**Visit note: driverless tugger with picking cart**

The customer is a specialist maker of works trucks that sells through dealers. They want a low driverless tugger that drives under a wheeled cart and tows it, plus its first cart with three trays. It moves boxes between stores and assembly lines where walking takes up half the shift. They expect 120 sets a year.

**Work**
- 1,000 kg in tow, 580 N rated pull; heavier carts will follow.
- This cart: 50 kg a tray, and three 600 × 400 × 320 mm boxes on each, some wet from the washer. Lowest tray under 600 mm, highest under 1,500 mm.
- At least 0.9 m/s. It must stop within 1.5 m with full load on a dusty floor.
- An eight-hour shift, moving 60 % of it.

**Site**
- Level indoor floors with 10 mm dips and sills. Friction is 0.5 clean and 0.4 dusty; rolling resistance is 1.5 % of weight.
- Doors 1,200 mm wide, a goods lift 1,900 mm deep, dead-end aisles 1,500 mm wide.
- Set under 450 kg empty.
- Pickers will step on the cart's base frame: 1,000 N.
- People walk everywhere, so ISO 3691-4 applies.

**Must fit**
- Their 48 V wall dock: two sprung contacts, 155 and 78 mm above the floor, at the robot's side, 40 A.
- The 28 mm rack pipe and clamps that sites already stock, so that users can move the trays.

**Service**
Dealers send two technicians with hand tools and no hoist. A robot without any power must still let go of its cart.

**Money and shop**
Works cost is to stay under €19,000 a set. The maker is a sheet-metal and welding shop. It has €8,000 for tooling in all and two fitters for final assembly.

---

## What the floor and the load ask

I budget 300 kg for the robot and 65 kg for the cart.

- **Rolling:** (1,000 + 300) × 9.81 × 0.015 = 191 N.
- **Stop on a clean floor at 1 m/s²:** 1,300 − 191 = 1,109 N at the tyres.
- **Coupling:** 1,000 kg × 1 m/s² = 1,000 N. Play may leave it all on one coupling point, so each takes 1,030 N alone.
- **Dead-end aisles:** the robot sweeps about 1,750 mm when it spins, more than the 1,500 mm aisle. It must drive both ways, so each end gets a scanner and a stop button.

## Choices that shape the robot

| Question | Option | Result |
|---|---|---|
| Hold the cart | Grip its frame by friction | 1,030 / (2 × 0.15) = 3,400 N of clamping; rejected |
| | **Two rising pins, 600 mm apart** | Positive hold; a spring of 81 N lifts each |
| Move a pin | Electric cylinder below it | Only 67 mm remains under the lowered pin for a 50 mm stroke; rejected |
| | **Crank beside it** | Fits, and locks through a worm gear |
| Wheel arm's pivot | At axle height, 100 mm | Tyres pass 1,250 / (1 + 0.5 × 100/214) = 1,013 N; too little |
| | **40 mm above the floor** | 1,250 / (1 + 0.5 × 40/214) = 1,143 N; 3 % over the 1,109 N, to be tested |
| Battery | In its own bay behind the drive | 1,654 + 360 = 2,014 mm; misses the lift |
| | **Over the axle** | 1,654 mm over screw heads |
| Covers | Moulded | Tools alone would exceed €8,000; rejected |
| | **Bent sheet** | No special tools, and nose and tail share all but the control panels |

## Keeping the tyres on the floor

Four castors carry the body's corners. Two driven wheels, 200 × 50 mm, sit on rockers of 20 mm S355 and move 15 mm each way, so a 10 mm dip doesn't unload them.

Each spring gives (176 − 94) × 7.7 = 631 N. Through levers of 364 and 214 mm that is 1,073 N at the tyre. The weight of rocker, gearmotor and wheel brings it to about 1,250 N. In a 10 mm dip about 1,030 N remains.

| Each wheel | Needs | Has |
|---|---|---|
| Rated pull plus own rolling | (580 + 44) / 2 × 0.1 = 31 N·m | 2.39 × 30 × 0.9 = 64 N·m |
| Stop at 1 m/s² | 1,109 / 2 × 0.1 = 55 N·m | 64 N·m, 160 peak |
| Speed | 0.9 m/s | 3,000 / 30 = 100 rpm, 1.05 m/s |

The bought gearbox carries the wheel on its own taper roller bearings. The tyre's middle lies 2 mm inboard of the output flange, so the wheel adds no overhang beyond it.

On dust and in a dip the tyres still pass 767 N, which gives (767 + 191) / 1,300 = 0.74 m/s². I size the scanner fields for 0.7: 1.05² / 1.4 = 0.79 m of braking, inside a field of 1.2 m. Tail first the ramp itself is held to 0.7, to help keep the front castors down.

## Catching and releasing the cart

Guide rollers run along the cart's channel with 1 mm to spare on each side. The robot creeps in with its pins down until two inductive sensors see their flags, then stops. The pins rise into funnels that forgive 13 mm.

A 30 mm pin runs in two bronze bushes 93 mm apart. With 1,030 N acting 61 mm above the upper bush's middle, that bush takes 1,030 × 154 / 93 = 1,700 N. The pin sees about 24 MPa. A flange beside the bush passes the pull straight into the bulkhead.

The crank needs at most 123 N × 26.5 mm = 3.3 N·m plus friction, about 3.5, from a motor rated 3.8. Without power, a hand-turned M8 screw under a plug in the deck winds each pin down in 42 turns.

## A chassis from flat plate

Floor, walls and bulkheads are 5 to 8 mm S235. Tabs on the end walls and bulkheads locate in the floor's slots, which saves a large welding jig. The 450 kg limit leaves room for plain steel, and the cost aim decides for it.

| Pieces | Material | Process and what it asks |
|---|---|---|
| Chassis, deck, covers | S235, 2 to 12 mm | Laser and press brake; flat facets, seams of 0.8 mm |
| Rockers | S355, 20 mm | Laser; both seats bored in one set-up |
| Wheel hubs | Cast iron | Sand-cast, then turned |
| Pins, pocket liners | C45 | Turned, hardened, ground |
| Cams, lift plates | C45 | Laser, then reamed or ground |
| Spring seats, adjusters | 11SMnPb30 | Turned from bar |
| Light strips | Acrylic, 20 mm | Laser, which leaves clear edges |
| Charging block and bars | Acetal, copper | Milled; laser |
| Cart base | S235 tube, 30 × 2 mm; cross tubes 30 × 3 mm | Sawn and welded |
| Uprights, rails | 28 mm pipe, S235 | Sawn; stocked clamps |
| Trays | Stainless 304, 1.2 mm | Laser and brake; under wet boxes a scratched coating would rust |

Bought: motors, gearboxes, brakes, encoders, tyres, castors, battery, scanners, controllers, switchgear and pipe clamps.

## Power, cables and the dock

The 48 V, 80 Ah battery holds 3,840 Wh. Driving takes about 191 N × 1.05 m/s / 0.7 × 60 % = 170 W, and the 24 V side up to 8.6 A × 24 / 0.9 = 230 W. That gives 9.6 hours on paper.

Two copper bars, 40 mm high, lie at the dock's contact heights. A contactor and a diode keep them dead away from the dock.

Cables pass the bulkheads through edge strip. At each rocker the leads hang in a loop to a split clamp, so wheel travel doesn't pull on the plugs. There are no hoses.

## Building and servicing it

1. Weld, tap and coat the chassis; fit the charging block and the castors.
2. Lower in the rockers with their gearmotors; fit wheels and springs. The adjuster backs off, so springs go in slack.
3. Fit the pin modules, built and cycled on the bench.
4. Fit electrics and harness, then the battery.
5. Fit scanners, noses, deck and, last, the wheel covers.
6. Weld the cart's base, then build it up tray by tray.

With the deck's 16 screws and the two battery clamps out, the 42 kg battery lifts by two handles through the 418 mm gap between the deck rails. From handles 289 mm up, the NIOSH formula allows 23 × 0.86 = 20 kg each even without reach, and this asks 21: missed. The pack must be split in two.

## Check against the brief

- **1,000 kg, 580 N:** met by drive and pins on paper. The drivers cap the pull at 750 N because the front castors are estimated to lift near 800 N if the robot weighs 327 kg. At the budgeted 300 kg they may lift near 500 N, below the rated pull; to be tested. If the robot weighs in under 327 kg, steel ballast must make up the difference before it tows at rated pull, half on the nose's floor and half on the tail's, 27 kg in all at the budgeted mass. The model has no ballast, as its pieces already come to about 327 kg; the first robot's weight decides, and how to fasten the ballast is still to be worked out. This cart's own castors carry only 720 kg.
- **Speed:** met, 1.05 m/s.
- **Stop within 1.5 m:** 1.2 m field; to be tested. At 1 m/s² the clean-floor grip has only 3 % in reserve, and 1 % at 327 kg, whether the robot comes out at that estimate or is ballasted to it.
- **Trays:** surfaces at 511 and 1,346 mm, under 600 and 1,500, met. Boxes fit, with 367 mm of height at the tightest tier. Even if the middle pipe alone carried the 50 kg, spread out, it would see about 120 MPa; sag of the thin tray is to be tested.
- **Shift:** to be tested.
- **Dips and sills:** driven wheels follow dips, with 15 mm of travel for 10. Square sills are missed from rest: a driven wheel needs a friction of √(100² − 90²) / 90 = 0.48, and dust gives 0.4; this cart's leading castors need 1,133 × √(37.5² − 27.5²) / 27.5 = 1,050 N, over the 750 N cap. The buyer must be asked for ramps; the castors' run over them is to be tested.
- **Door:** met, 1,037 of 1,200 mm with the cart's castors swung out. Swung inward they pass the wheel covers by about 9 mm, so entry must be straight.
- **Lift and aisles:** met, 1,654 mm long in a lift of 1,900 and driven from either end.
- **Mass:** budget 365 kg; a piece-by-piece estimate nears 408 kg. Both are under 450; to be weighed.
- **Step load:** met on a flat floor. It is worst at the corners, where a castor bears (408 − 327 + 150) × 9.81 / 4 + 1,000 = 1,567 N, or 160 kg, with trays full. That is too much for a castor rated for 100 kg, so the cart has stem castors rated for 180 kg each. The tubes hold too: with a 2 mm wall the cross tubes would see 200 MPa, too near their yield of 235 under a person, so theirs is 3 mm: 200 × (30⁴ − 26⁴) / (30⁴ − 24⁴) = 148 MPa. With another castor hanging over a dip, the corner bears up to 231 × 9.81 / 2 + 1,000 = 2,133 N, or 217 kg: too much, unless the frame's twist, still to be measured, relieves it. Otherwise it needs stronger castors.
- **ISO 3691-4:** to be tested. Aisles leave (1,500 − 1,037) / 2 = 231 mm a side, under the standard's 500; the buyer must agree to mark them as hazard zones, with a lower speed.
- **Dock and rack pipe:** met by bar heights and 28 mm clamps. Leads of 10 mm² and a 100 A diode suit the 40 A; the diode's heat is still to be worked out.
- **Release without power:** met for the cart, which rolls off. The robot's own brakes lift only while the rescue battery has charge.
- **Hand-tool service:** missed for the battery's lift; the rest to be tested.
- **€19,000:** not costed. Plain steel, bent covers, shared ends and the stocked clamps serve it.
- **€8,000 tooling:** not costed. Only the hub needs a pattern.
- **Two fitters, 120 sets a year:** not shown; the assembly hours must be worked out.

design.py (build123d, millimetres) builds the pieces and their assembly, and ends with product, the parts list, where each made piece names the folder of its shop programs. Its other words: bodies: what moves as one, the first standing still; joins: how the copies of a body hold; joints: a tree, each at 0 in the pose drawn; stops: copies that meet at the end of a range; couples: gears, screws, belts and cables; followers: pushed along until they touch; rolls: how it runs on the floor; springs: their two ends; cables: drawn only; order: each copy with the way it comes from, and how far; show: about six seconds of the product at work; along: threaded on before the wire is fixed; carries: the load of its use; yearly: how many are made in a year; spec: the ratings, loads, sizes and flows of such a product; drives: what moves each axis; tools: tool points with their payload. Part 1 of 5:

FILE: design.py
"""Under-ride tugger AMR with its three-tray cart.

Origin on the floor under the drive axle; the nose points to -y, and left is -x.
The tail is the nose turned half round.
"""

import math

from build123d import *


X, Y, Z = Vector(1, 0, 0), Vector(0, 1, 0), Vector(0, 0, 1)
BOTH = (-1, 1)
CUT = Mode.SUBTRACT
UP, DOWN = (Align.CENTER, Align.CENTER, Align.MIN), (Align.CENTER, Align.CENTER, Align.MAX)


def seats(points, way):
    """Places of screws or holes whose heads look along way."""
    return [Plane(origin=p, z_dir=way).location for p in points]


def corners(dx, dy, z, x=0, y=0):
    return [(x + i * dx / 2, y + j * dy / 2, z) for i in BOTH for j in BOTH]


def circle_of(count, d, z, start=0):
    turns = [math.radians(start + 360 * k / count) for k in range(count)]
    return [(d / 2 * math.cos(a), d / 2 * math.sin(a), z) for a in turns]


def within(frames, places):
    return [frame * place for frame in frames for place in places]


def behind(screws, clamped):
    """Places of the press-in nuts on the back of the 3 mm sheet to which these screws clamp so much."""
    return within(screws, [Pos(0, 0, -clamped - SHEET_T) * Rot(180, 0, 0)])


# ---- Stock and fasteners
COVER_T, SHEET_T, WALL_T, FRAME_T, PLATE_T = 2, 3, 5, 6, 8
SEAM, COVER_HOLE = 0.8, 6.5  # both take up the scatter of bending and the powder
CLEAR = {3: 3.4, 4: 4.5, 5: 5.5, 6: 6.6, 8: 9, 10: 11}  # ISO 273 medium
BUTTON_HEAD = {4: (7.6, 2.2, 2.5), 5: (9.5, 2.75, 3), 6: (10.5, 3.3, 4), 8: (14, 4.4, 5), 10: (17.5, 5.5, 6)}
CAP_HEAD = {3: (5.5, 2.5), 4: (7, 3), 5: (8.5, 4), 6: (10, 5), 8: (13, 6), 10: (16, 8)}
SUNK = 2.24  # head of ISO 10642 over its thread
NUT_HOLE, NUT_SHANK, NUT_D, NUT_H = 7, 2.7, 10, 3.8  # press-in nuts M5 behind the 3 mm sheets
CLINCH_HOLE, CLINCH_SHANK, CLINCH_D, CLINCH_H = 5.4, 0.9, 7.9, 2  # self-clinching nuts M4 behind the fan brackets

# ---- Body
HALF_W, HALF_L, GROUND = 346, 596, 20
INNER_W = HALF_W - WALL_T
WALL_TOP, DECK_Z = 265, 306
DECK_LIP, DECK_LIP_ANGLE = 15, 35
VENT_Y, VENT_PITCH, VENT_COUNT, VENT_W, VENT_ROWS = -535, 20.5, 7, 6, ((98, 150), (170, 226))
ENDS = [Location(), Rot(0, 0, 180)]
FLOOR_Z = 30  # top of the floor plate
BAY_Y = 236  # half length of the drive bay
SHELF_Z, SHELF_T, SHELF_Y = 128, 10, 385  # underside, thickness and free edge of the castor shelves
TAB_X, TAB_W, TAB_PLAY = 110, 60, 0.6  # tabs and slots that set up the weldment
RAIL_W, RAIL_L, RAIL_EDGE = 44, 680, 12  # bars under the deck; the battery lifts out between them
RAIL_Z = DECK_Z - SHEET_T - PLATE_T
DECK_SCREW_X, DECK_SCREW_Y = (-330, -141, 141, 330), (221, 564)
RAILS = [end * Pos(0, -y, RAIL_Z) for end in ENDS for y in DECK_SCREW_Y]
DECK_SCREWS = within(RAILS, seats([(x, 0, PLATE_T + SHEET_T) for x in DECK_SCREW_X], Z))
# Cable ways, each with its x, z, width and height
UPPER_WINDOWS, DRIVE_WINDOWS = [(s * 148, 236, 196, 80) for s in BOTH], [(s * 108, 108, 166, 104) for s in BOTH]
NOSE_WINDOWS, SKIRT_WINDOWS = [(s * 185, 228, 150, 40) for s in BOTH], [(0, 88, 170, 56)]
WINDOW_R, TRIM_T, TRIM_LIP = 12, 1.5, 3.5
ARCH_Y, ARCH_Z = 125, 224  # wheel opening in the side wall
BLANK_SCREWS = [p for s in BOTH for p in seats([(s * HALF_W, e * 582, 229) for e in BOTH], s * X)]
GUARD_X, GUARD_Y, GUARD_TOP, GUARD_FOOT = 372, 188, 262, 30  # wheel cover
GUARD_SCREWS = seats([(-HALF_W - COVER_T, s * 208, z) for s in BOTH for z in (42, 240)], -X)
ROLLER_X, ROLLER_Y, ROLLER_D, ROLLER_H = 108, 472, 68, 29.6
SLEEVE_D, SLEEVE_H, SLEEVE_COLLAR = 20, 32, 2
ROLLER_BAR = (270, 40, 12)
ROLLERS = [Pos(*p) for p in corners(2 * ROLLER_X, 2 * ROLLER_Y, DECK_Z)]

# ---- Charging block, in its own frame: x along the robot, y up, z out of the left wall
CHARGE = Plane(origin=(-HALF_W, 407, 127), x_dir=-Y, z_dir=-X).location
CHARGE_L, CHARGE_H, CHARGE_T, CHARGE_BACK = 250, 154, 14, 4
BAR_L, BAR_H, BAR_T, BAR_R, BAR_Y = 208, 40, 5, 6, (28, -49)
CHARGE_SCREWS = seats(corners(226, 126, -WALL_T, y=2), -Z)
BAR_SCREWS = seats([(0, y, CHARGE_BACK + CHARGE_T) for y in BAR_Y], Z)
BAR_BACK = CHARGE_BACK + CHARGE_T - BAR_T
BARS = [Pos(0, y, BAR_BACK) for y in BAR_Y]
# Two flush studs hold each bar in the block; their nuts lie in recesses under the insulating plate
BAR_STUDS, STUD_RECESS_D, STUD_RECESS, STUD_WASHER_T = seats([(s * 70, 0, BAR_T) for s in BOTH], -Z), 13, 6.5, 0.8
STUD_SEATS = within(BARS, within(BAR_STUDS, [Pos(0, 0, CHARGE_T - STUD_RECESS)]))
# The brass sleeve stands 7 proud of the plastic: bar, sleeve and lug are clamped metal on metal under a conical spring washer
TERMINALS, TERMINAL_D, TERMINAL_L, TERMINAL_HOLE, TERMINAL_WAY = seats([(0, y, 0) for y in BAR_Y], -Z), 12, 20, 12.5, 40
WASHER_D, WASHER_T, CONICAL_T, LUG_T, LUG_REACH, LUG_L = 14, 1.2, 1.5, 1.5, 12.5, 20
LUGS = within(TERMINALS, [Pos(0, 0, TERMINAL_L - BAR_BACK)])
SPANNER_WAY = (32, 36)  # notch in the rear shelf over the lower terminal
INSERTS, INSERT_D, INSERT_L = within(CHARGE_SCREWS, [Pos(0, 0, -WALL_T - CHARGE_BACK)]), 6, 8

# ---- Nose, in its own frame: y = 0 at the end wall
NOSES = [end * Pos(0, -HALF_L, 0) for end in ENDS]
NOSE_L = 228
SKIRT_X, SKIRT_CORNER, SKIRT_TOP = 366, 66, 124
SLIT_X, SLIT_W, SLIT_Z, NOTCH_X, NOTCH_Z, SKIRT_TAB = 107, 5, 79, 41, 97, 16
LIGHT_X, LIGHT_H, LIGHT_W = 110, 20, 52
SLOT_Z = SKIRT_TOP + LIGHT_H
LEAD_HOLES, LEAD_HOLE_D = [Pos(s * 270, -30, SKIRT_TOP) for s in BOTH], 30  # for the light strips' leads
TIER_Z, TIER_TOP, TIER_CORNER = 190, 270, 48
TIER_MID = (TIER_Z + TIER_TOP) / 2
SPINE_X, SPINE_TOP, SPINE_SLOPE, SPINE_CREASE, SPOT_D = 54, 300, 28, 268, 46
SKIRT_SCREWS = seats([(s * x, -NOSE_L, z) for s in BOTH for x, z in ((138, 109), (199, 77), (260, 109))], -Y) + [
    p for s in BOTH for p in seats([(s * SKIRT_X, y, z) for y, z in ((-28, 109), (-139, 109), (-18, 49))], s * X)]
SLOT_HOLES = [(140, -194), (278, -194), (328, -26)]
SLOT_SCREWS = seats([(s * x, y, SLOT_Z + COVER_T) for s in BOTH for x, y in SLOT_HOLES], Z)
SLOT_BACK_SCREWS = seats([(s * 332, -COVER_T, 158) for s in BOTH], -Y)
SHELL_SCREWS = seats([(s * x, -NOSE_L, TIER_MID) for s in BOTH for x in (83, 278)], -Y) + [
    p for s in BOTH for p in seats([(s * HALF_W, y, TIER_MID) for y in (-25, -151)], s * X)]
SPINE_SCREWS = seats([(s * 39, -NOSE_L, TIER_MID) for s in BOTH], -Y) + seats([(0, -37, SPINE_TOP)], Z)
PANEL_HOLES = [(84, -206), (277, -206), (331, -152), (331, -22)]
PANEL_SCREWS = seats([(s * x, y, TIER_TOP) for s in BOTH for x, y in PANEL_HOLES], Z)
PILLAR_H, SPINE_PILLAR_H = 75, 30  # hexagon spacers under panels and spine
PILLARS = [Pos(p.position.X, p.position.Y, TIER_Z + SHEET_T) for p in PANEL_SCREWS + SPINE_SCREWS[2:]]
# Four welded ribs, each between two screws, carry the upper tier and a foot on it
RIB_X, RIB_L, RIB_H, RIB_PITCH = (-306, -46, 46, 306), 195, 65, 28
RIBS = [Pos(x, -SHEET_T, TIER_Z + SHEET_T) for x in RIB_X]
NOSE_SCREWS = seats([(x + s * RIB_PITCH / 2, -SHEET_T, 246) for x in RIB_X for s in BOTH], -Y)
CONTROL_D = 22.3  # IEC 60947-5-1 hole for 22 mm controls
BUTTONS = [Pos(134 + 74.5 * k, -52, TIER_TOP) for k in range(3)]
STOP = Pos(277, -161, TIER_TOP)
SCREEN = Pos(-174, -102, TIER_TOP)
BEZEL, BEZEL_WINDOW, DISPLAY = (162, 132, 17), (122, 90), (138, 120, 14)
PILOT_LAMP, PILOT_LAMP_D = Pos(0, 56, DISPLAY[2]), 4
BEZEL_DIMPLE, DIMPLE_SIZE = Pos(74, 58, BEZEL[2]), (3, 1)
BEZEL_FOOT, BEZEL_STEP = 7, 0.5  # a seam runs round the bezel where its foot steps in
BEZEL_SCREWS, BEZEL_TAP = seats(corners(151, 100, -COVER_T), -Z), 12
BEZEL_POCKET, GASKET_T, GASKET_W = DISPLAY[2] + 1, 1.5, 6  # the foam is squeezed by a third
ISOLATOR = Pos(-185, -110, TIER_TOP)  # in the tail
ANTENNAS = [Pos(x, -110, TIER_TOP) for x in (-285, -100)]  # in the tail
RELEASE, RELEASE_BUTTON = (Pos(button.position.X, -90, TIER_TOP) for button in BUTTONS[:2])  # key switch and hold-to-run button in the tail
SERVICE = Pos(-230, -175, TIER_TOP)  # service charging socket in the tail
SCANNER = Pos(0, -159, 100)
SCANNER_SIZE = (102, 104, 50)
SCANNER_FACE, SCANNER_FACE_SIZE, SCANNER_LAMP_D = *seats([(0, -SCANNER_SIZE[1] / 2 - 0.4, 22)], -Y), (42, 30, 1.4), 10
SCANNER_SCREWS = seats(corners(70, 60, -SHEET_T), -Z)
# The cradle stands on three spacers that screw in and out of the floor plate to level the scan; with the skirt off it slides out ahead
CRADLE_FEET, CRADLE_POST, CRADLE_STUD = [Pos(x, y, FLOOR_Z) for x, y in ((86, -163), (-86, -200), (-86, -125))], 60, 12
CRADLE_SCREWS = within(CRADLE_FEET, [Pos(0, 0, SCANNER.position.Z - FLOOR_Z)])
SPOT, SPOT_H = Pos(0, -180, TIER_Z + SHEET_T), 69
SPOT_SCREWS = seats([(s * 33, 0, 3) for s in BOTH], Z)
BUMPER_NUTS = behind(SKIRT_SCREWS, COVER_T) + behind(SLOT_SCREWS, COVER_T + LIGHT_H)
TIER_NUTS = behind(SHELL_SCREWS + SPINE_SCREWS[:2], COVER_T)

# ---- Drive, in its own frame: z runs outward along the axle, y along the robot
WHEEL_D, WHEEL_W, TRACK, HUB_D, BAND_T, TYRE_GRIP = 200, 50, 660, 160, 4, 0.19
HUB_RIM, HUB_W = 166, 58  # the tyre's steel band is pressed on against the rim
AXLE_Z = WHEEL_D / 2
DRIVES = [Pos(0, 0, AXLE_Z) * Rot(0, 90 * s, 0) for s in BOTH]
# The pivot lies low and far ahead, so that only 0.19 of the tyre's pull or braking force goes into lifting the chassis or the wheel
RATIO, PIVOT_Y, PIVOT_Z, SPRING_Y, TRAVEL = 30, -214, 40, 150, 30
SWING = round(math.degrees(math.asin(TRAVEL / 2 / -PIVOT_Y)), 1)
ROCKER_X, ROCKER_T, ROCKER_R, ROCKER_EYE, TAIL_Z, TAIL_H, TAIL_END = 270, 20, 68, 20, 78, 29, 164
GEAR_PILOT, GEAR_PCD, GEAR_FLANGE_T, GEAR_BACK, GEAR_OUT = 95, 116, 10, 80, 62
# ISO 9409-1-63 flange: 80 h8 outside, 40 H7 recess, M6 screws and a 6 H7 dowel hole on a 63 circle
HUB_PILOT, HUB_EYE, HUB_PCD, HUB_DOWEL_D, HUB_DOWEL_IN = 80, 40, 63, 6, 7
# The m6 dowel is driven into the flange. The pilot alone centres the hub, whose blind hole has room round the dowel and shuts it in
HUB_DOWEL_HOLE, HUB_DOWEL_DEPTH = 6.2, 7.5
HUB_RECESS, HUB_WEB, HUB_DISH = 4, 12, 140
MOTOR_SQUARE, MOTOR_L, MOTOR_SPIGOT, MOTOR_PCD, MOTOR_SHAFT = 80, 105, 70, 90, 19
BRAKE_D, BRAKE_L, ENCODER_D, ENCODER_L = 76, 36, 52, 26
GEARBOX = Pos(0, 0, ROCKER_X)
MOTOR = GEARBOX * Pos(0, 0, -GEAR_BACK)
BRAKE = MOTOR * Pos(0, 0, -MOTOR_L)
ENCODER = BRAKE * Pos(0, 0, -BRAKE_L)
WHEEL = Pos(0, 0, (TRACK - WHEEL_W) / 2)
HUB_FACE = ROCKER_X + GEAR_OUT - WHEEL.position.Z
GEAR_SCREWS = seats(circle_of(8, GEAR_PCD, -GEAR_FLANGE_T, 22.5), -Z)
MOTOR_SCREWS = seats(circle_of(4, MOTOR_PCD, -10, 45), -Z)
COUPLING_SCREW = seats([(0, MOTOR_SHAFT / 2 + 10, 18 - GEAR_BACK)], Y)
BRAKE_SCREWS = seats(circle_of(3, 66, -BRAKE_L, 30), -Z)
ENCODER_SCREWS = seats(circle_of(2, 62, -3), -Z)
HUB_DOWEL = seats(circle_of(8, HUB_PCD, HUB_FACE), -Z)[0]
HUB_SCREWS = seats(circle_of(8, HUB_PCD, HUB_FACE + HUB_WEB), Z)[1:]
FLANGE_DOWEL, *FLANGE_TAPS = seats(circle_of(8, HUB_PCD, GEAR_OUT), Z)
JACK_HOLES = seats(circle_of(2, HUB_PCD, HUB_FACE + HUB_WEB, 22.5), Z)
# Rockers and pivot blocks lie the same way round on both sides: their x points down and their z to the right
ON_EDGE, PIVOT = Rot(0, 90, 0), Pos(AXLE_Z - PIVOT_Z, PIVOT_Y, 0)
ROCKERS = [Pos(s * (ROCKER_X + ROCKER_T / 2), 0, AXLE_Z) * ON_EDGE for s in BOTH]
PIVOT_D, PLAIN_D, PLAIN_L, PLAIN_FLANGE, PLAIN_FLANGE_T = 20, 23, 21.5, 30, 1.5  # flanged bush ISO 3547-1
JOURNAL_D, JOURNAL_L, PIVOT_FLOAT, PIVOT_X, PIVOT_SEAT, PIVOT_GRIP = PIVOT_D - 0.03, 22, 0.2, 232, 24, 0.04
SHAFTS = [Pos(0, PIVOT_Y, PIVOT_Z) * Rot(0, 90 * s, 0) for s in BOTH]  # z runs outward
PIVOT_BUSHES = [Pos(0, 0, PIVOT_X - PIVOT_FLOAT), Pos(0, 0, ROCKER_X + ROCKER_T + PIVOT_FLOAT) * Rot(180, 0, 0)]
BLOCK_T, BLOCK_R, BLOCK_H, BLOCK_TAP, BLOCK_FILLET = 24, 16, 76, 24, 6.5
BLOCK_BACK, BLOCK_LEDGE = -BAY_Y - PIVOT_Y, 6  # the blocks stand on this much of the floor plate
BLOCK_X = [(bush * Pos(0, 0, -PLAIN_FLANGE_T - BLOCK_T / 2)).position.Z for bush in PIVOT_BUSHES]
BLOCKS = [Pos(s * x, PIVOT_Y, PIVOT_Z) * ON_EDGE for s in BOTH for x in BLOCK_X]
BLOCK_SCREWS = seats([(-z, BLOCK_BACK - PLATE_T, 0) for z in (24, 64)], -Y)
# The dowel of the inner block finds an upright slot; the outer block finds its own place along the shaft
DOWEL_D, DOWEL_L, DOWEL_DEPTH, DOWEL_SEAT, DOWEL_SLOT = 8, 20, 13, 7.98, (12, 8.4)
DOWEL, = seats([(-44, BLOCK_BACK, 0)], -Y)
# A split clamp on two spacers grips the motor, brake and both encoder leads of each rocker, each at its x and with its diameter
GRIPS = [Pos(s * 160, BAY_Y - 27.5, 132) * Rot(0, 0, 90 - 90 * s) for s in BOTH]
GRIP_SIZE, GRIP_WAYS, GRIP_BITE, GRIP_POST = (66, 15, 12), ((14, 8.5), (4, 3.4), (-5, 4.8), (-14, 4.8)), 0.2, 90
BELLY_Z = 72  # the leads hang down to here between rocker and clamp
GRIP_SCREWS = seats(circle_of(2, 50, GRIP_SIZE[2]), Z)

# ---- Suspension, in its own frame: upright on the floor under the spring
STRUTS = [Pos(s * (ROCKER_X + ROCKER_T / 2), SPRING_Y, 0) for s in BOTH]
# The spring presses with 630 N at 7.7 N/mm: 1,250 N under the tyre, and still 1,030 in a dip of 10.
SPRING_OD, SPRING_WIRE, SPRING_COILS, SPRING_FREE, SPRING_FITTED = 60, 5.5, 7.5, 176, 94
SEAT_D, SEAT_T, SEAT_SPIGOT, SEAT_H, SEAT_FLOOR, SEAT_RECESS = 62, 6, 46, 24, 12, 18
SEAT_Z = TAIL_Z + TAIL_H
# The adjuster runs 58 up the buffer's spindle, so the strut goes in and comes out with its spring slack
ADJUSTER_Z, ADJUSTER_SPIGOT, ADJUSTER_T, SPANNER_HOLE = SEAT_Z + SEAT_T + SPRING_FITTED, 14, 9, (5, 8)
BUFFER_D, BUFFER_H, SPINDLE_L, TILT = 30, 30, 112, math.radians(SWING)
BUFFER_Z = round(PIVOT_Z + (SEAT_Z + SEAT_H - PIVOT_Z) / math.cos(TILT) + (SPRING_Y + BUFFER_D / 2 - 1 - PIVOT_Y) * math.tan(TILT), 2)
BRACKET_W, BRACKET_T, BRACKET_TOP, BRACKET_LEG = 60, 12, 292, 88
BRACKET_SCREWS = seats([(s * 15, BAY_Y + PLATE_T - SPRING_Y, BRACKET_TOP - 70) for s in BOTH], Y)
DROOP_KEY, DROOP_HEAD = 16, 6.4
DROOP_Z = round(PIVOT_Z + (TAIL_Z - PIVOT_Z) / math.cos(TILT) - (SPRING_Y + DROOP_KEY / 2 - PIVOT_Y) * math.tan(TILT) - DROOP_HEAD, 2)

# ---- Tow pin, in its own frame: upright on the floor under the pin, cam to +x, bulkhead to -y
PIN_Y, PIN_D, PIN_PLAY, STROKE = 300, 30, 0.03, 50
PINS = [end * Pos(0, PIN_Y, 0) for end in ENDS[::-1]]
PIN_TOP, PIN_BOTTOM, PIN_NECK, NECK_GRIP, PIN_BORE, PIN_BORE_DEPTH = DECK_Z + STROKE, 152, 25, 0.04, 17, 120
NECK_FILLET, PIN_BUFFER_D, PIN_BUFFER_T = 0.8, 44, 4
LEAD_IN, PIN_NOSE = 22, 8.5  # degrees from the axis, on the pin's nose and in the cart's funnel
CLIP_GROOVE, CLIP_T = 23.9, 1.2  # DIN 471 for a 25 shaft
LIFT_Z = 168
HOUSING_X, HOUSING_L, HOUSING_TOP, HOUSING_LAP, HOUSING_LEG = 70, 100, 285, 27, 94
SHORT_LEG, SLOT_SPARE = LIFT_Z + 2, 3  # the tongue meets neither the leg above it nor the end of its slot
BUSH_D, BUSH_L, BUSH_FLANGE, BUSH_FLANGE_T = 45, 123, 58, 10
BRONZE_BORE, BRONZE_D, BRONZE_L = PIN_D + 0.05, 36, 30  # two plain bushes take the pull, 1,700 N on the upper one
BRONZES = [Pos(0, 0, HOUSING_TOP + BUSH_FLANGE_T - z) for z in (BRONZE_L, BUSH_L)]
BUSH_SCREWS = seats(circle_of(4, 60, HOUSING_TOP + 4, 45), Z)
HOUSING_SCREWS = [p for s, z in ((-1, SHORT_LEG), (1, HOUSING_LEG)) for p in seats(
    [(s * (HOUSING_X + WALL_T), y, z + HOUSING_LAP / 2) for y in (-39, 39)], s * X)]
MODULE_SCREWS = seats([(s * 22, 38, FLOOR_Z + WALL_T) for s in BOTH], Z)
STAY_X, STAY_Y, STAY_LOW = 44, BAY_Y + PLATE_T - PIN_Y, 236  # a flange right under the bush takes the pull into the bulkhead
STAY_SCREWS = seats([(s * 33, STAY_Y + FRAME_T, 252) for s in BOTH], Y)
TONGUE_W, ROD_D, ROD_L, ROD_TAP = 12, 10, 180, 16
PIN_SPRING_OD, PIN_SPRING_WIRE, PIN_SPRING_COILS, PIN_SPRING_FREE = 15, 1.8, 56, 335  # 81 N up, 123 N down
PIN_SPRING_FITTED = PIN_BOTTOM + PIN_BORE_DEPTH - FLOOR_Z - WALL_T
# The cam is a crank whose track roller presses the lift plate down; it turns freely past a pin that is held low
# At home the roller stands clear of the plate, so the rubber buffer alone stops the pin: 1.7 of squeeze if it flies up from under the pocket
ROLLER_CLEAR = 3
CAM_THROW, CAM_T, CAM_BORE, CAM_HUB, CAM_X, FINGER_R, FINGER_W = (STROKE + ROLLER_CLEAR) / 2, 12, 12, 16, 40, 48, 10
FOLLOWER_D, FOLLOWER_W, FOLLOWER_STUD, FOLLOWER_STUD_L = 19, 11, 8, 20  # KR 19
CAM_Z = LIFT_Z + ROLLER_CLEAR + FOLLOWER_D / 2 - CAM_THROW
PAD_X, PAD_Y = CAM_X - 1.5, 32
CAM = Plane(origin=(CAM_X, 0, CAM_Z), x_dir=Y, z_dir=X).location
CRANK_PIN = CAM * Pos(0, CAM_THROW, 0)
WORM = Pos(HOUSING_X, 0, CAM_Z)
WORM_SCREWS = seats([(6, y, z) for y in (-38, 38) for z in (-18, 18)], X)
# Inductive sensors, each from the middle of its face with z toward its lead: one sees the cam's finger at home, one the cart's flag
HOME_SENSOR, = seats([(CAM_X + CAM_T + 1.5, 0, CAM_Z + FINGER_R - 7)], X)
CART_SENSOR, = seats([(0, 78, DECK_Z + 3)], -Z)
HOME_SIZE, CART_SIZE = (8, 45), (30, 70)
HOME_NUTS = seats([(HOUSING_X - FRAME_T, 0, HOME_SENSOR.position.Z)], -X) + seats([(HOUSING_X, 0, HOME_SENSOR.position.Z)], X)
CART_NUTS = seats([(0, CART_SENSOR.position.Y, HOUSING_TOP - FRAME_T)], -Z) + seats([(0, CART_SENSOR.position.Y, HOUSING_TOP)], Z)
SWITCH_REACH, SWITCH_PRESS, SWITCH_TRAVEL = 12, 3, 6  # from the switch's middle to its pressed plunger's tip; it trips after 1.5
SWITCHES = [Pos(-HOUSING_X - WALL_T, 0, LIFT_Z + SWITCH_REACH) * Rot(180, 0, 0), Pos(-HOUSING_X - WALL_T, 0, LIFT_Z - PLATE_T - STROKE - SWITCH_REACH)]
PLUNGERS = [switch * Pos(-5, 0, SWITCH_REACH + k * SWITCH_PRESS) for k, switch in enumerate(SWITCHES)]
SWITCH_SCREWS = seats([(-10, y, 0) for y in (-11, 11)], -X)
# Without any power a 13 mm socket, through a plugged hole in the deck beside the cart's channel, winds the pin down: the jack screw presses a paddle
# on the lift plate until its head seats. Wound back, it is parked by jamming its stop nut under the bracket
JACK_X, JACK_Y, JACK_L, JACK_PITCH, JACK_TRAVEL, JACK_HOLE = -100, 16, 120, 1.25, STROKE + ROLLER_CLEAR, 22
JACK = Pos(JACK_X, JACK_Y, LIFT_Z + ROLLER_CLEAR + JACK_L)
JACK_TOP, JACK_FOOT, JACK_W, PADDLE = JACK.position.Z - JACK_TRAVEL, SHORT_LEG + HOUSING_LAP + 2, 52, 18
JACK_SCREWS = seats([(-HOUSING_X - FRAME_T, JACK_Y + s * 17, JACK_FOOT + 10) for s in BOTH], -X)
JACK_PLUG = Pos(JACK_X, JACK_Y, DECK_Z)

# ---- Castors under the robot
CASTORS = [Pos(*p) for p in corners(450, 980, 0)]
CASTOR_D, CASTOR_TRAIL, CASTOR_WELL = 100, 35, 186
CASTOR_SCREWS = seats(corners(80, 60, SHELF_Z - WALL_T), -Z)
WHEELHOUSE = [(122, HALF_L - FRAME_T), (122, SHELF_Y + 3), (270, SHELF_Y + 3), (INNER_W - 0.2, 459)]  # shuts each castor off from the electrics

# ---- Battery and electrics
BATTERY, BATTERY_Z, BATTERY_PLAY = (440, 360, 125), 170, 1.5
# The clamps stand at the battery's ends, away from the harness and the gearboxes; their foam is squeezed by a third
CLAMP_L, CLAMP_Y, CUSHION_T, CUSHION_GAP = 100, 205, 3, 2
POST_KEY, POST_H = 19, BATTERY_Z - SHEET_T - FLOOR_Z
POSTS = [Pos(*p) for p in corners(468, 220, FLOOR_Z)]
POST_SCREWS = seats([(0, 0, -FRAME_T)], -Z) + seats([(0, 0, POST_H + SHEET_T)], Z)
CLAMP_SCREWS = seats([(x, CLAMP_Y - 9, BATTERY_Z + SHEET_T) for x in (-35, 0, 35)], Z)
CLAMP_NUTS = within(ENDS, behind(CLAMP_SCREWS, SHEET_T))
EQUIP_Z, EAR_T, PAD_T = SHELF_Z + SHELF_T, 3, 1
DRIVERS = [Pos(s * 245, 318, FLOOR_Z + PAD_T) for s in BOTH]
DRIVER_SCREWS = seats(corners(156, 90, EAR_T), Z)
CONVERTER, CONVERTER_SCREWS = Pos(-235, -320, FLOOR_Z), seats(corners(180, 80, EAR_T), Z)
SOUNDER, SOUNDER_SCREWS = Pos(290, -320, FLOOR_Z), seats(circle_of(2, 70, EAR_T, 90), Z)
RESCUE, RESCUE_SCREWS = Pos(190, -318, FLOOR_Z), seats(circle_of(2, 104, EAR_T, 90), Z)
COMPUTER, COMPUTER_SCREWS = Pos(-195, -478, EQUIP_Z), seats(corners(182, 90, EAR_T), Z)
BOARD_SIZE, BOARD_LIFT = (160, 130, 1.6), 10
BOARD = Pos(0, -485, EQUIP_Z + BOARD_LIFT)
BOARD_HOLES = [(x, s * 60, 0) for x in (-75, 0, 75) for s in BOTH]
DIN_RAIL, DIN_SCREWS = Pos(200, -480, EQUIP_Z), seats(circle_of(2, 164, 1), Z)
SAFETY, NETWORK = DIN_RAIL * Pos(-24, 0, 0), DIN_RAIL * Pos(56, 0, 0)
FANS = [Pos(s * 306, -474, EQUIP_Z) * Rot(0, 0, 90 - 90 * s) for s in BOTH]
FAN_Z, FAN_PITCH, FAN_HOLE, FAN_T, FILTER_W, FILTER_T = 52, 71.5, 4.3, 25, 86, 8  # 80 mm fan with plain corner holes
FAN_SCREWS = seats([(FAN_T + FILTER_T, i * FAN_PITCH / 2, FAN_Z + j * FAN_PITCH / 2) for i in BOTH for j in BOTH], X)
FAN_NUTS = within(FAN_SCREWS, [Pos(0, 0, -FILTER_T - FAN_T - COVER_T) * Rot(180, 0, 0)])
FAN_FOOT_SCREWS = seats([(13, s * 52, COVER_T) for s in BOTH], Z)
CONTACTORS = [Pos(x, 492, EQUIP_Z) for x in (150, 10, -235)]
CONTACTOR_SCREWS = seats(circle_of(2, 70, EAR_T, 90), Z)
FUSE, BRANCH_FUSE, MINUS_BAR = Pos(-115, 480, EQUIP_Z), Pos(184, 408, EQUIP_Z), Pos(-100, 408, EQUIP_Z)
DIODES, RELAY, RELAY_SCREWS = Pos(-115, 532, EQUIP_Z), Pos(80, 452, EQUIP_Z), seats(circle_of(2, 44, EAR_T), Z)
DOCK_RELAY = Pos(-300, 490, EQUIP_Z) * Rot(0, 0, 90)
HOLDER_SCREWS = seats(circle_of(2, 108, EAR_T), Z)
RESISTOR, RESISTOR_SCREWS = Pos(62, 408, EQUIP_Z), seats([(-20, -11, EAR_T), (20, 11, EAR_T)], Z)
RADIO, RADIO_SCREWS = Pos(285, 470, EQUIP_Z), seats(circle_of(2, 124, EAR_T, 90), Z)
FLOOR_M4 = (within(DRIVERS, DRIVER_SCREWS) + within([CONVERTER], CONVERTER_SCREWS) + within([SOUNDER], SOUNDER_SCREWS)
            + within([RESCUE], RESCUE_SCREWS))
FRONT_M4 = within([COMPUTER], COMPUTER_SCREWS) + within([DIN_RAIL], DIN_SCREWS) + within(FANS, FAN_FOOT_SCREWS)
REAR_M4 = (within(CONTACTORS, CONTACTOR_SCREWS) + within([FUSE, BRANCH_FUSE, MINUS_BAR, DIODES], HOLDER_SCREWS)
           + within([RELAY, DOCK_RELAY], RELAY_SCREWS) + within([RESISTOR], RESISTOR_SCREWS) + within([RADIO], RADIO_SCREWS))

# ---- Sockets and studs, each in its part's frame, looking the way that its cable leaves
BATTERY_PORTS = seats([(x, BATTERY[1] / 2 + 12, 70) for x in (-200, -160)], Y) + seats([(120, -BATTERY[1] / 2 - 12, 70)], -Y)  # plus, minus, CAN
DRIVER_PORTS = seats([(x, y, 51) for y in (-38, 38) for x in (-48, -16, 16, 48)] + [(0, 0, 51)], Z)
MOTOR_PORT, BRAKE_PORT, *ENCODER_PORTS = seats([(0, 60, -50), (0, 48, -22), (0, 40, -8), (0, 40, -20)], Y)
WORM_PORT, SWITCH_PORT, FAN_PORT = *seats([(38, 28, -92)], Y), *seats([(-15, 0, 0)], -X), Pos(12, 0, FAN_Z + 44)
CONVERTER_PORTS = seats([(64, y, 60) for y in (-33, -11, 11, 33)], Z)  # plus and minus out, minus and plus in
COMPUTER_PORTS = seats([(x, 66, 25) for x in range(-60, 61, 24)], Y)
SAFETY_PORTS = seats([(x, y, 100) for y in (-34, -12, 12, 34) for x in range(-49, 50, 14)], Z)
NETWORK_PORTS = seats([(x, y, 100) for y in (-34, 34) for x in (-16, 0, 16)], Z)
RADIO_PORTS = seats([(-20, 40, 46), (20, 40, 46), (0, -40, 46)], Z)
SOUNDER_PORT, COIL_PORT, MIRROR_PORT = *seats([(-34, 0, 20)], -X), *seats([(34, 0, z) for z in (22, 42)], X)
STUD = (14, 24, 18)
CONTACTOR_STUDS, FUSE_STUDS = [Pos(s * 15, 0, 76) for s in BOTH], [Pos(s * 36, 0, 40) for s in BOTH]
MINUS_STUDS = [Pos(x, 0, 40) for x in range(-40, 41, 20)]
DIODE_STUDS = [Pos(x, 0, 40) for x in (-36, 0, 36)]  # two anodes and their common cathode
RELAY_PORTS, RESCUE_PORT = seats([(-9, -8, 44), (9, -8, 44), (0, 8, 44)], Z), Pos(0, 0, 56)  # two 48 V terminals, and the 24 V plug
TWIN_PORTS = seats([(s * 5, 0, -34) for s in BOTH], -Z)  # of the stop buttons, the release switch and the service socket
HOME_PORT, CART_PORT = HOME_SENSOR * Pos(0, 0, HOME_SIZE[1]), CART_SENSOR * Pos(0, 0, CART_SIZE[1])
RESISTOR_PORTS = [p for s in BOTH for p in seats([(s * 33, 0, 9)], s * X)]
ISOLATOR_PORTS = seats([(s * 11, 17, -40) for s in BOTH], Y)
DISPLAY_PORTS = seats([(s * 12, 0, -8) for s in BOTH], -Z)
SCANNER_PORTS = seats([(s * 16, SCANNER_SIZE[1] / 2 + 14, 9) for s in BOTH], Y)  # supply and safe outputs, Ethernet
SPOT_PORT, = seats([(0, 40, SPOT_H)], Y)
BUTTON_PORT, RELEASE_PORT, ANTENNA_PORT = seats([(0, 0, z) for z in (-30, -34, -14)], -Z)
TAPE_PORTS = [p for s in BOTH for p in seats([(s * (SKIRT_X - LIGHT_W - 2.5), -30, SKIRT_TOP + LIGHT_H / 2)], -s * X)]
PLUG_ROWS = {54: ["computer", "rear left tape", "rear pin", "inlet", "rear spot", "front pin", "rear right tape", "sounder"],
             -21: ["left fan", "front left tape", "screen", "front spot", "front right tape", "safety", "network", "right fan"],
             -37: ["front stop", "rear stop", "release button"],
             -53: ["mirror contact", "left release", "right release", "release switch", "rescue battery", None, "pin loop"]}
BOARD_PORTS = {name: Pos(x, y, BOARD_SIZE[2]) for y, row in PLUG_ROWS.items() for name, x in zip(row, (-62, -46, -30, -14, 14, 30, 46, 62)) if name}
BOARD_PORTS |= {"signals": Pos(-70, 15, BOARD_SIZE[2]), "inlet minus": BOARD_PORTS["inlet"] * Pos(-5.08, 0, 0)}
TERMINAL_PORTS = within(LUGS, [Pos(LUG_REACH, 0, LUG_L)])

# ---- Cart
CART_W, CART_L, TUBE, TUBE_WALL, CROSS_WALL, TUBE_R = 900, 1100, 30, 2, 3, 3  # pickers step on the cross tubes
TUBE_VENT = 4.5  # lets the air out in welding
FRAME_Z, FOOT_Z, FOOT_D, FOOT_H = 358, 98, 50, 18
FRAME_TOP, LEG_L = FRAME_Z + TUBE, FRAME_Z - FOOT_Z - FOOT_H
GUSSET_T, GUSSET_H, END_GUSSET, SIDE_GUSSET = 4, 175, 86, 122
SOCKET_D, SOCKET_BORE, SOCKET_H, SOCKET_SCREW_Z = 33.7, 28.4, 49, 26  # bored for the coated pipe
CHANNEL_X, CHANNEL_T, CHANNEL_Z, CHANNEL_TOP, CHANNEL_Y, CHANNEL_MOUTH = 73, 4, 321, 370, 480, 57
POCKET_D, POCKET_H, POCKET_RELIEF = 76, 48, 44
LINER_BORE, LINER_FUNNEL, LINER_D, LINER_L, LINER_GRIP = 33, 15, 62, 34, 0.08  # its funnel catches a pin that is 13 off
# The flags reach only 3 beyond their sensors, one ahead and one astern: both are seen only with the pockets within 3 of the pins
FLAG_W, FLAG_L, FLAG_LAP = 60, 40, 3
FLAGS = [pin * Pos(0, CART_SENSOR.position.Y + FLAG_LAP - FLAG_L / 2, CHANNEL_Z) for pin in PINS]
POCKETS = [pin * Pos(0, 0, CHANNEL_TOP - CHANNEL_T - POCKET_H) for pin in PINS]
PIPE_D, PIPE_WALL, PIPE_STOP, JOINT_D, JOINT_SLEEVE, JOINT_L, JOINT_BOLT = 28, 1, 26, 33, 32.8, 70, 20
JOINT_BEAD, JOINT_DIMPLE, JOINT_DENT = 63, 6, 0.8  # a bead pressed round each sleeve, and a dimple in the ring's back
TRAY_LEVELS, GUARD_LEVELS, BEARER_DROP = (519, 953, 1354), (636, 1068, 1442), 26
UPRIGHT_L = GUARD_LEVELS[-1] + JOINT_D / 2 - FRAME_TOP
MIDDLE_UPRIGHT_L = GUARD_LEVELS[-1] - PIPE_STOP - FRAME_TOP
LONG_PIPE, TOP_PIPE, SHORT_PIPE = (between - 2 * PIPE_STOP for between in (CART_L, CART_W, CART_W / 2))
TRAY_T, TRAY_R, TRAY_Y, TRAY_LIP_X, TRAY_LIP_H, TRAY_HOOK = 1.2, 1.5, 516, 412, 29, 31
CART_WHEEL_D, CART_TRAIL = 75, 30
LEGS = [Pos(*p) for p in corners(CART_W, CART_L, 0)]
SWIVELS = [leg * Rot(0, 0, turn) for leg, turn in zip(LEGS, (-22, 6, 0, 0))]
CORNER_POSTS = [leg * Pos(0, 0, FRAME_TOP) for leg in LEGS]
MIDDLE_POSTS = [Pos(0, s * CART_L / 2, FRAME_TOP) for s in BOTH]
SOCKET_SCREW = seats([(0, -SOCKET_D / 2, SOCKET_SCREW_Z)], -Y)  # a tapping screw that draws the pipe against the bore
PIPE_PILOT = 3.2
JOINT_SCREW = seats([(JOINT_BOLT, 11, 0)], Y)


def laid(origin, branch, through=Z):
    """Place of a clamp joint: its ring round through, its sleeve along branch."""
    return Plane(origin=origin, x_dir=branch, z_dir=through).location


TRAY_PIPES = [(k * CART_W / 2, z - BEARER_DROP * (k == 0)) for z in TRAY_LEVELS for k in (-1, 0, 1)]
TEES = ([laid((x, s * CART_L / 2, z), -s * Y, -s * Z) for x, z in TRAY_PIPES for s in BOTH]
        + [laid((-CART_W / 2, s * CART_L / 2, z), X, -s * Z) for z in GUARD_LEVELS for s in BOTH]
        + [laid((0, s * CART_L / 2, GUARD_LEVELS[-1]), -Z, -s * X) for s in BOTH])
ELBOWS = [laid((CART_W / 2, s * CART_L / 2, z), -X, s * Z) for z in GUARD_LEVELS for s in BOTH]
CROSSES = [laid((0, s * CART_L / 2, z), X, -s * Z) for z in GUARD_LEVELS[:2] for s in BOTH]
ELBOW_ARMS, CROSS_ARMS = [Rot(180, 0, 0), Rot(0, 0, 90)], [Location(), Rot(0, 180, 0)]


# ================================================================ Sketches and features

def level(z):
    """Sketch plane in x and y."""
    return Plane.XY.offset(z)


def front(y):
    """Sketch plane in x and z; it extrudes toward -y."""
    return Plane.XZ.offset(-y)


def side(x):
    """Sketch plane in y and z; it extrudes toward +x."""
    return Plane.YZ.offset(x)


def upward(face):
    return face if face.normal_at().Z > 0 else -face


def outline(points):
    return upward(Face(Wire.make_polygon([Vector(*p) for p in points])))


def mirrored(points):
    """The right half of an outline, closed by its left half."""
    return [*points, *[(-x, y) for x, y in reversed(points)]]


def bent(points, t, r=None):
    """Section of bent sheet: points are the corners of one face, and the metal lies to their left."""
    r, p = r or t, [Vector(*q) for q in points]
    ways = [(b - a).normalized() for a, b in zip(p, p[1:])]
    lefts = [Vector(-w.Y, w.X) for w in ways]
    edges = [Edge.make_line(p[k], p[k] + lefts[k] * t) for k in (0, -1)]
    for depth in (0, t):
        last = p[0] + lefts[0] * depth
        for corner, m, n in zip(p[1:], lefts, lefts[1:]):
            radius = r + t if m.cross(n).Z > 0 else -r
            centre = corner + (m + n) * (radius / (1 + m.dot(n)))
            arc = [centre - k * (radius - depth) for k in (m, (m + n).normalized(), n)]
            edges += [Edge.make_line(last, arc[0]), Edge.make_three_point_arc(*arc)]
            last = arc[2]
        edges.append(Edge.make_line(last, p[-1] + lefts[-1] * depth))
    return upward(Face(Wire.combine(edges)[0]))


def half_section(points):
    """Half section of a round piece, as (radius, z)."""
    return Plane.XZ * outline(points)


def block(x, y, z, mode=Mode.ADD):
    """A box between two values of x, of y and of z."""
    with Locations(tuple((a + b) / 2 for a, b in (x, y, z))):
        Box(*(abs(b - a) for a, b in (x, y, z)), mode=mode)


def boss(places, d, h, mode=Mode.ADD):
    with Locations(*places):
        Cylinder(d / 2, h, align=UP, mode=mode)


def sockets(places, size):
    """Round (d, length) or square (width, depth, length) sockets whose mouths lie at the places."""
    with Locations(*places):
        if len(size) == 2:
            Cylinder(size[0] / 2, size[1], align=DOWN)
        else:
            Box(*size, align=DOWN)


def holes(places, d, depth):
    with Locations(*places):
        Hole(d / 2, depth)


def drill_points(places, d, depth):
    with Locations(*within(places, [Pos(0, 0, -depth)])):
        Cone(0.2, d / 2, 0.3 * d - 0.12, align=DOWN, mode=CUT)


def hexagon(z, key):
    with BuildSketch(level(z)) as sketch:
        RegularPolygon(key / 2, 6, major_radius=False)
    return sketch.sketch


def span(half):
    return -half, half


def both_faces(t):
    """Places on the two faces of a plate that lies about z = 0."""
    return [place for s in BOTH for place in seats([(0, 0, s * t / 2)], s * Z)]


def nose_plan(half_w, corner, inset=0):
    """Right half of a nose tier in plan, from its front corner to the end wall."""
    shift = inset * math.tan(math.radians(22.5))
    return [(half_w - corner - shift, inset - NOSE_L), (half_w - inset, corner - NOSE_L + shift), (half_w - inset, 0)]


# ================================================================ Chassis weldment

def make_floor_plate():
    tongue = [(x, y - HALF_L) for x, y in nose_plan(SKIRT_X, SKIRT_CORNER, COVER_T + SHEET_T)[:2]]
    quarter = [*tongue, (tongue[1][0], -HALF_L - 6), (INNER_W, -HALF_L - 6)]
    with BuildPart() as plate:
        with BuildSketch(level(FLOOR_Z)):
            Polygon(*mirrored(quarter + [(x, -y) for x, y in reversed(quarter)]), align=None)
            ledge = BLOCK_LEDGE - BAY_Y
            for width, length, r in ((186, 345, 12), (282, 80, 4)):  # room for wheel, rocker and pivot
                with Locations(*[(s * INNER_W, ledge + length / 2) for s in BOTH]):
                    RectangleRounded(width, length, r, mode=CUT)
            with Locations(*[(rocker.position.X, ledge) for rocker in ROCKERS]):
                RectangleRounded(ROCKER_T + 8, 10, 2, mode=CUT)  # and for the rocker's eye
            with Locations(*CASTORS):
                Circle(CASTOR_WELL / 2, mode=CUT)
            for y, t in ((BAY_Y + PLATE_T / 2, PLATE_T), (HALF_L - FRAME_T / 2, FRAME_T)):
                with GridLocations(2 * TAB_X, 2 * y, 2, 2):
                    Rectangle(TAB_W + TAB_PLAY, t + TAB_PLAY, mode=CUT)
        extrude(amount=-FRAME_T)
        holes(within(PINS, MODULE_SCREWS), 6, 20)
        holes(within(GRIPS, GRIP_SCREWS), 6, 130)
        holes(within(NOSES, CRADLE_FEET), 6, 10)
        holes(STRUTS, 10, 40)
        holes(POSTS, CLEAR[8], 10)
        holes(FLOOR_M4, 4, 20)
    return plate.part


def make_side_wall(hand):
    with BuildPart() as wall:
        with BuildSketch(side(hand * HALF_W)):
            with Locations((0, (GROUND + WALL_TOP) / 2)):
                Rectangle(2 * HALF_L, WALL_TOP - GROUND)
            RectangleRounded(2 * ARCH_Y, 2 * ARCH_Z, 50, mode=CUT)
            for low, high in VENT_ROWS:
                with Locations(*[(VENT_Y + k * VENT_PITCH, (low + high) / 2) for k in range(VENT_COUNT)]):
                    SlotOverall(high - low, VENT_W, rotation=90, mode=CUT)
        extrude(amount=-hand * WALL_T)
        holes(BLANK_SCREWS + within(ENDS, GUARD_SCREWS), 5, 10)
        if hand < 0:
            holes(within([CHARGE], CHARGE_SCREWS), CLEAR[5], 10)
            holes(within([CHARGE], TERMINALS), TERMINAL_WAY, 10)  # the live terminals pass well clear
    return wall.part


def make_left_wall():
    return make_side_wall(-1)


def make_right_wall():
    return make_side_wall(1)


def window_sketch(windows, y, grow=0):
    with BuildSketch(front(y)) as sketch:
        for x, z, w, h in windows:
            with Locations((x, z)):
                RectangleRounded(w + 2 * grow, h + 2 * grow, WINDOW_R + grow)
    return sketch.sketch


def cross_wall(y):
    """Outline of a bulkhead with its two tabs."""
    with BuildSketch(front(y)) as sketch:
        with Locations((0, (FLOOR_Z + RAIL_Z) / 2)):
            Rectangle(2 * INNER_W, RAIL_Z - FLOOR_Z)
        with Locations(*[(s * TAB_X, FLOOR_Z) for s in BOTH]):
            Rectangle(TAB_W, 2 * (FRAME_T - 1))
    return sketch.sketch


def make_end_wall():
    with BuildPart() as wall:
        extrude(cross_wall(FRAME_T - HALF_L), amount=FRAME_T)
        extrude(window_sketch(NOSE_WINDOWS + SKIRT_WINDOWS, FRAME_T - HALF_L), amount=FRAME_T, mode=CUT)
        holes(within(NOSES[:1], NOSE_SCREWS), 6, 15)
        holes(within(NOSES[:1], SLOT_BACK_SCREWS), 5, 15)
    return wall.part


def make_bulkhead():
    with BuildPart() as wall:
        extrude(cross_wall(-BAY_Y), amount=PLATE_T)
        extrude(window_sketch(UPPER_WINDOWS + DRIVE_WINDOWS, -BAY_Y), amount=PLATE_T, mode=CUT)
        holes(within(BLOCKS, BLOCK_SCREWS) + within(ENDS[1:], within(STRUTS, BRACKET_SCREWS)), CLEAR[10], 10)
        with BuildSketch(front(-BAY_Y)):
            with Locations(*[(dowel.position.X, dowel.position.Z) for dowel in within(BLOCKS[::2], [DOWEL])]):
                SlotOverall(*DOWEL_SLOT, rotation=90)
        extrude(amount=PLATE_T, mode=CUT)
        holes(within(PINS[:1], STAY_SCREWS), 8, 20)
    return wall.part


def make_shelf(end, m4, m3=()):
    with BuildPart() as shelf:
        block(span(INNER_W), (end * SHELF_Y, end * (HALF_L - FRAME_T)), (SHELF_Z, EQUIP_Z))
        holes(within(CASTORS, CASTOR_SCREWS), 8, 15)
        holes(m4, 4, 15)
        if m3:
            holes(m3, 3, 25)
    return shelf.part


def make_front_shelf():
    return make_shelf(-1, FRONT_M4, within([BOARD], seats(BOARD_HOLES, Z)))


def make_rear_shelf():
    with BuildPart() as shelf:
        add(make_shelf(1, REAR_M4))
        with BuildSketch(level(SHELF_Z)):
            with Locations((-INNER_W, SHELF_Y)):
                RectangleRounded(*(2 * size for size in SPANNER_WAY), 6)
        extrude(amount=SHELF_T, mode=CUT)
    return shelf.part


def make_wheelhouse():
    with BuildPart() as house:
        extrude(bent(WHEELHOUSE, COVER_T), amount=(SHELF_Z - FLOOR_Z) / 2, both=True)
    return house.part

def make_deck_rail():
    with BuildPart() as rail:
        with BuildSketch():
            with Locations((0, RAIL_EDGE)):
                Rectangle(RAIL_L, RAIL_W, align=(Align.CENTER, Align.MAX))
            with Locations(*[(strut.position.X, RAIL_EDGE) for strut in STRUTS]):
                RectangleRounded(BRACKET_W + 10, 2 * (BAY_Y - DECK_SCREW_Y[0] + RAIL_EDGE + 1), 4, mode=CUT)  # lets the strut through
        extrude(amount=PLATE_T)
        holes([Pos(x, 0, 0) for x in DECK_SCREW_X], 8, 12)
    return rail.part


def make_bumper_box():
    x, y, fold, foot = SKIRT_X - COVER_T, COVER_T - NOSE_L, 2 * SHEET_T, FLOOR_Z - 4
    front_end, side_end = SKIRT_X - SKIRT_CORNER - 8, SKIRT_CORNER + 8 - NOSE_L
    half = [(106, -60), (106, y + fold), (front_end, y + fold), (x - fold, side_end), (x - fold, -6), (HALF_W, -6), (HALF_W, 0)]
    with BuildPart() as box:
        extrude(level(SKIRT_TOP) * outline(mirrored(half)), amount=-SHEET_T)
        for start in (-front_end, LIGHT_X + 2):
            extrude(side(start) * bent([(y + 20, SKIRT_TOP), (y, SKIRT_TOP), (y, foot)], SHEET_T), amount=front_end - LIGHT_X - 2)
        extrude(front(-6) * bent([(x, foot), (x, SKIRT_TOP), (x - 20, SKIRT_TOP)], SHEET_T), amount=-6 - side_end)
        extrude(front(-6) * bent([(20 - x, SKIRT_TOP), (-x, SKIRT_TOP), (-x, foot)], SHEET_T), amount=-6 - side_end)
        back = [(x, -20), (x, 0), (HALF_W + SEAM, 0)]  # these returns close the step behind the skirt, which so pulls off ahead
        for points in (back, [(-a, b) for a, b in reversed(back)]):
            extrude(level(foot) * bent(points, SHEET_T), amount=SKIRT_TOP - fold - 2 - foot)
        holes(BUMPER_NUTS, NUT_HOLE, 4)
        holes(LEAD_HOLES, LEAD_HOLE_D, 5)
    return box.part


# ================================================================ Deck and side covers

def make_deck():
    lip_y = HALF_L + 3
    tip = (lip_y + DECK_LIP * math.cos(math.radians(DECK_LIP_ANGLE)), DECK_Z - DECK_LIP * math.sin(math.radians(DECK_LIP_ANGLE)))
    flat_x, hem_z = HALF_W - 2 * SHEET_T, WALL_TOP + 1
    with BuildPart() as deck:
        extrude(front(HALF_L) * bent([(HALF_W, hem_z), (HALF_W, DECK_Z), (-HALF_W, DECK_Z), (-HALF_W, hem_z)], SHEET_T), amount=2 * HALF_L)
        extrude(side(-flat_x) * bent([tip, (lip_y, DECK_Z), (-lip_y, DECK_Z), (-tip[0], tip[1])], SHEET_T), amount=2 * flat_x)
        holes(DECK_SCREWS, CLEAR[8], 5)
        holes(ROLLERS, CLEAR[10], 5)
        holes([pin * Pos(0, 0, DECK_Z) for pin in PINS], 40, 5)
        holes(within(PINS, [CART_SENSOR]), CART_SIZE[0] + 4, 10)
        holes(within(PINS, [JACK_PLUG]), JACK_HOLE, 5)
    return deck.part


def make_roller_bar():
    with BuildPart() as bar:
        Box(*ROLLER_BAR, align=UP)
        holes([Pos(s * ROLLER_X, 0, 0) for s in BOTH], 10, ROLLER_BAR[2])
    return bar.part


def make_roller():
    bore, r = SLEEVE_D / 2 + 0.1, ROLLER_D / 2
    with BuildPart() as roller:
        revolve(half_section([(bore + 0.5, 0), (r - 2, 0), (r, 2), (r, ROLLER_H - 2), (r - 2, ROLLER_H),
                              (bore + 0.5, ROLLER_H), (bore, ROLLER_H - 0.5), (bore, 0.5)]), Axis.Z)
    return roller.part


def make_roller_sleeve():
    bore, r = CLEAR[10] / 2, SLEEVE_D / 2
    with BuildPart() as sleeve:
        revolve(half_section([(bore, 0), (15, 0), (15, SLEEVE_COLLAR), (r, SLEEVE_COLLAR), (r, SLEEVE_H - 0.5),
                              (r - 0.5, SLEEVE_H), (bore, SLEEVE_H)]), Axis.Z)
    return sleeve.part


def make_wheel_cover():
    foot_x, toe_y, fold = -HALF_W - COVER_T, GUARD_Y + GUARD_FOOT, 2 * COVER_T
    hat = [(foot_x, toe_y), (foot_x, GUARD_Y), (-GUARD_X, GUARD_Y), (-GUARD_X, -GUARD_Y), (foot_x, -GUARD_Y), (foot_x, -toe_y)]
    with BuildPart() as cover:
        extrude(level(GROUND) * bent(hat, COVER_T), amount=GUARD_TOP - fold - GROUND)
        extrude(front(GUARD_Y - fold) * bent([(-HALF_W - SEAM, GUARD_TOP), (-GUARD_X, GUARD_TOP), (-GUARD_X, GUARD_TOP - 20)], COVER_T),
                amount=2 * (GUARD_Y - fold))
        with BuildSketch(side(-GUARD_X)):
            with Locations((0, 237)), GridLocations(20, 1, 18, 1):
                SlotOverall(26, 7, rotation=90)
            with Locations((-148, 131)), GridLocations(1, 11.7, 1, 13):
                SlotOverall(48, 5.5)
        extrude(amount=COVER_T, mode=CUT)
        holes(GUARD_SCREWS, COVER_HOLE, 4)
    return cover.part


def make_charging_block():
    with BuildPart() as part:
        with BuildSketch():
            RectangleRounded(CHARGE_L, CHARGE_H, 8)
        extrude(amount=CHARGE_T)
        chamfer(part.edges().group_by(Axis.Z)[-1], 3)
        with BuildSketch(level(CHARGE_T)):
            with Locations(*[(0, y) for y in BAR_Y]):
                RectangleRounded(BAR_L + 0.6, BAR_H + 0.6, BAR_R)
        extrude(amount=-BAR_T, mode=CUT)
        holes(TERMINALS, TERMINAL_HOLE, CHARGE_T)
        with Locations(*seats([(stud.position.X, stud.position.Y, 0) for stud in STUD_SEATS], -Z)):
            CounterBoreHole(CLEAR[4] / 2, STUD_RECESS_D / 2, STUD_RECESS)
        holes(CHARGE_SCREWS, INSERT_D, WALL_T + INSERT_L + 1)
        with Locations(*[(screw.position.X, screw.position.Y, INSERT_L + 1) for screw in CHARGE_SCREWS]):
            Cone(INSERT_D / 2, 0.2, 1.7, align=UP, mode=CUT)  # the drill's point
    return part.part


def make_insulator():
    with BuildPart() as part:
        with BuildSketch():
            RectangleRounded(CHARGE_L, CHARGE_H, 8)
        extrude(amount=CHARGE_BACK)
        holes(TERMINALS, TERMINAL_HOLE, CHARGE_BACK)
        holes(CHARGE_SCREWS, CLEAR[5], 20)
    return part.part


def make_charging_bar():
    with BuildPart() as bar:
        with BuildSketch():
            RectangleRounded(BAR_L, BAR_H, BAR_R)
        extrude(amount=BAR_T)
        with Locations((0, 0, BAR_T)):
            CounterSinkHole(CLEAR[6] / 2, SUNK * 6 / 2, counter_sink_angle=90)
        holes(BAR_STUDS, 4, BAR_T)
    return bar.part


# ================================================================ Nose and tail

def make_skirt():
    right = nose_plan(SKIRT_X, SKIRT_CORNER)
    tab_w = SLIT_X - SLIT_W / 2 - NOTCH_X
    with BuildPart() as skirt:
        extrude(level(GROUND) * bent([(-x, y) for x, y in reversed(right)] + right, COVER_T), amount=SKIRT_TOP - GROUND)
        with BuildSketch(front(-NOSE_L)):
            with Locations((0, SKIRT_TOP)):
                Rectangle(2 * SLIT_X, 20)
                RectangleRounded(2 * NOTCH_X, 2 * (SKIRT_TOP - NOTCH_Z), 6)
            with Locations(*[(s * SLIT_X, SKIRT_TOP) for s in BOTH]):
                SlotOverall(2 * (SKIRT_TOP - SLIT_Z), SLIT_W, rotation=90)
        extrude(amount=-COVER_T, mode=CUT)
        for start in (-NOTCH_X - tab_w, NOTCH_X):
            extrude(side(start) * bent([(SKIRT_TAB - NOSE_L, SKIRT_TOP), (-NOSE_L, SKIRT_TOP), (-NOSE_L, SKIRT_TOP - 12)], COVER_T), amount=tab_w)
        holes(SKIRT_SCREWS, COVER_HOLE, 4)
    return skirt.part


def light_band(outer, inner):
    """Plan of the right light strip between two insets from the skirt's face."""
    sides = [[(LIGHT_X, inset - NOSE_L), *nose_plan(SKIRT_X, SKIRT_CORNER, inset)[:2], (SKIRT_X - inset, -4)] for inset in (outer, inner)]
    return outline(sides[0] + sides[1][::-1])


def make_diffuser():
    with BuildPart() as diffuser:
        extrude(light_band(0, LIGHT_W), amount=LIGHT_H / 2, both=True)
        holes([Pos(x, y, 0) for x, y in SLOT_HOLES], COVER_HOLE, LIGHT_H)
    return diffuser.part


def make_slot_plate(hand):
    fold = 2 * COVER_T
    edge = nose_plan(SKIRT_X, SKIRT_CORNER, 3)
    plan = [(1, -fold), (1, -100), (LIGHT_X, -100), (LIGHT_X, edge[0][1]), *edge[:2], (edge[2][0], -fold)]
    with BuildPart() as plate:
        extrude(level(SLOT_Z) * outline(plan), amount=COVER_T)
        extrude(side(1) * bent([(-20, SLOT_Z), (0, SLOT_Z), (0, TIER_Z - 1)], COVER_T), amount=HALF_W - 1)
        extrude(front(edge[0][1]) * bent([(LIGHT_X - COVER_T, SKIRT_TOP + 1), (LIGHT_X - COVER_T, SLOT_Z), (LIGHT_X + 10, SLOT_Z)], COVER_T),
                amount=3 - LIGHT_W)  # shades the scanner from the strip's end
        holes(SLOT_SCREWS + SLOT_BACK_SCREWS, COVER_HOLE, 4)
        if hand < 0:
            mirror(about=Plane.YZ, mode=Mode.REPLACE)
    return plate.part


def make_left_slot_plate():
    return make_slot_plate(-1)


def make_right_slot_plate():
    return make_slot_plate(1)


def make_scanner_cradle():
    low, well = SCANNER.position.Z - SHEET_T, 103
    with BuildPart() as cradle:
        extrude(front(-100) * bent([(-well, SKIRT_TOP), (-well, low), (well, low), (well, SKIRT_TOP)], SHEET_T), amount=72)
        block(span(well - 2 * SHEET_T), (SHEET_T - NOSE_L, -150), (low, low + SHEET_T))
        holes(within([SCANNER], SCANNER_SCREWS), CLEAR[5], 5)
        holes(CRADLE_SCREWS, 7.5, 5)  # wide enough to aim the scanner
    return cradle.part
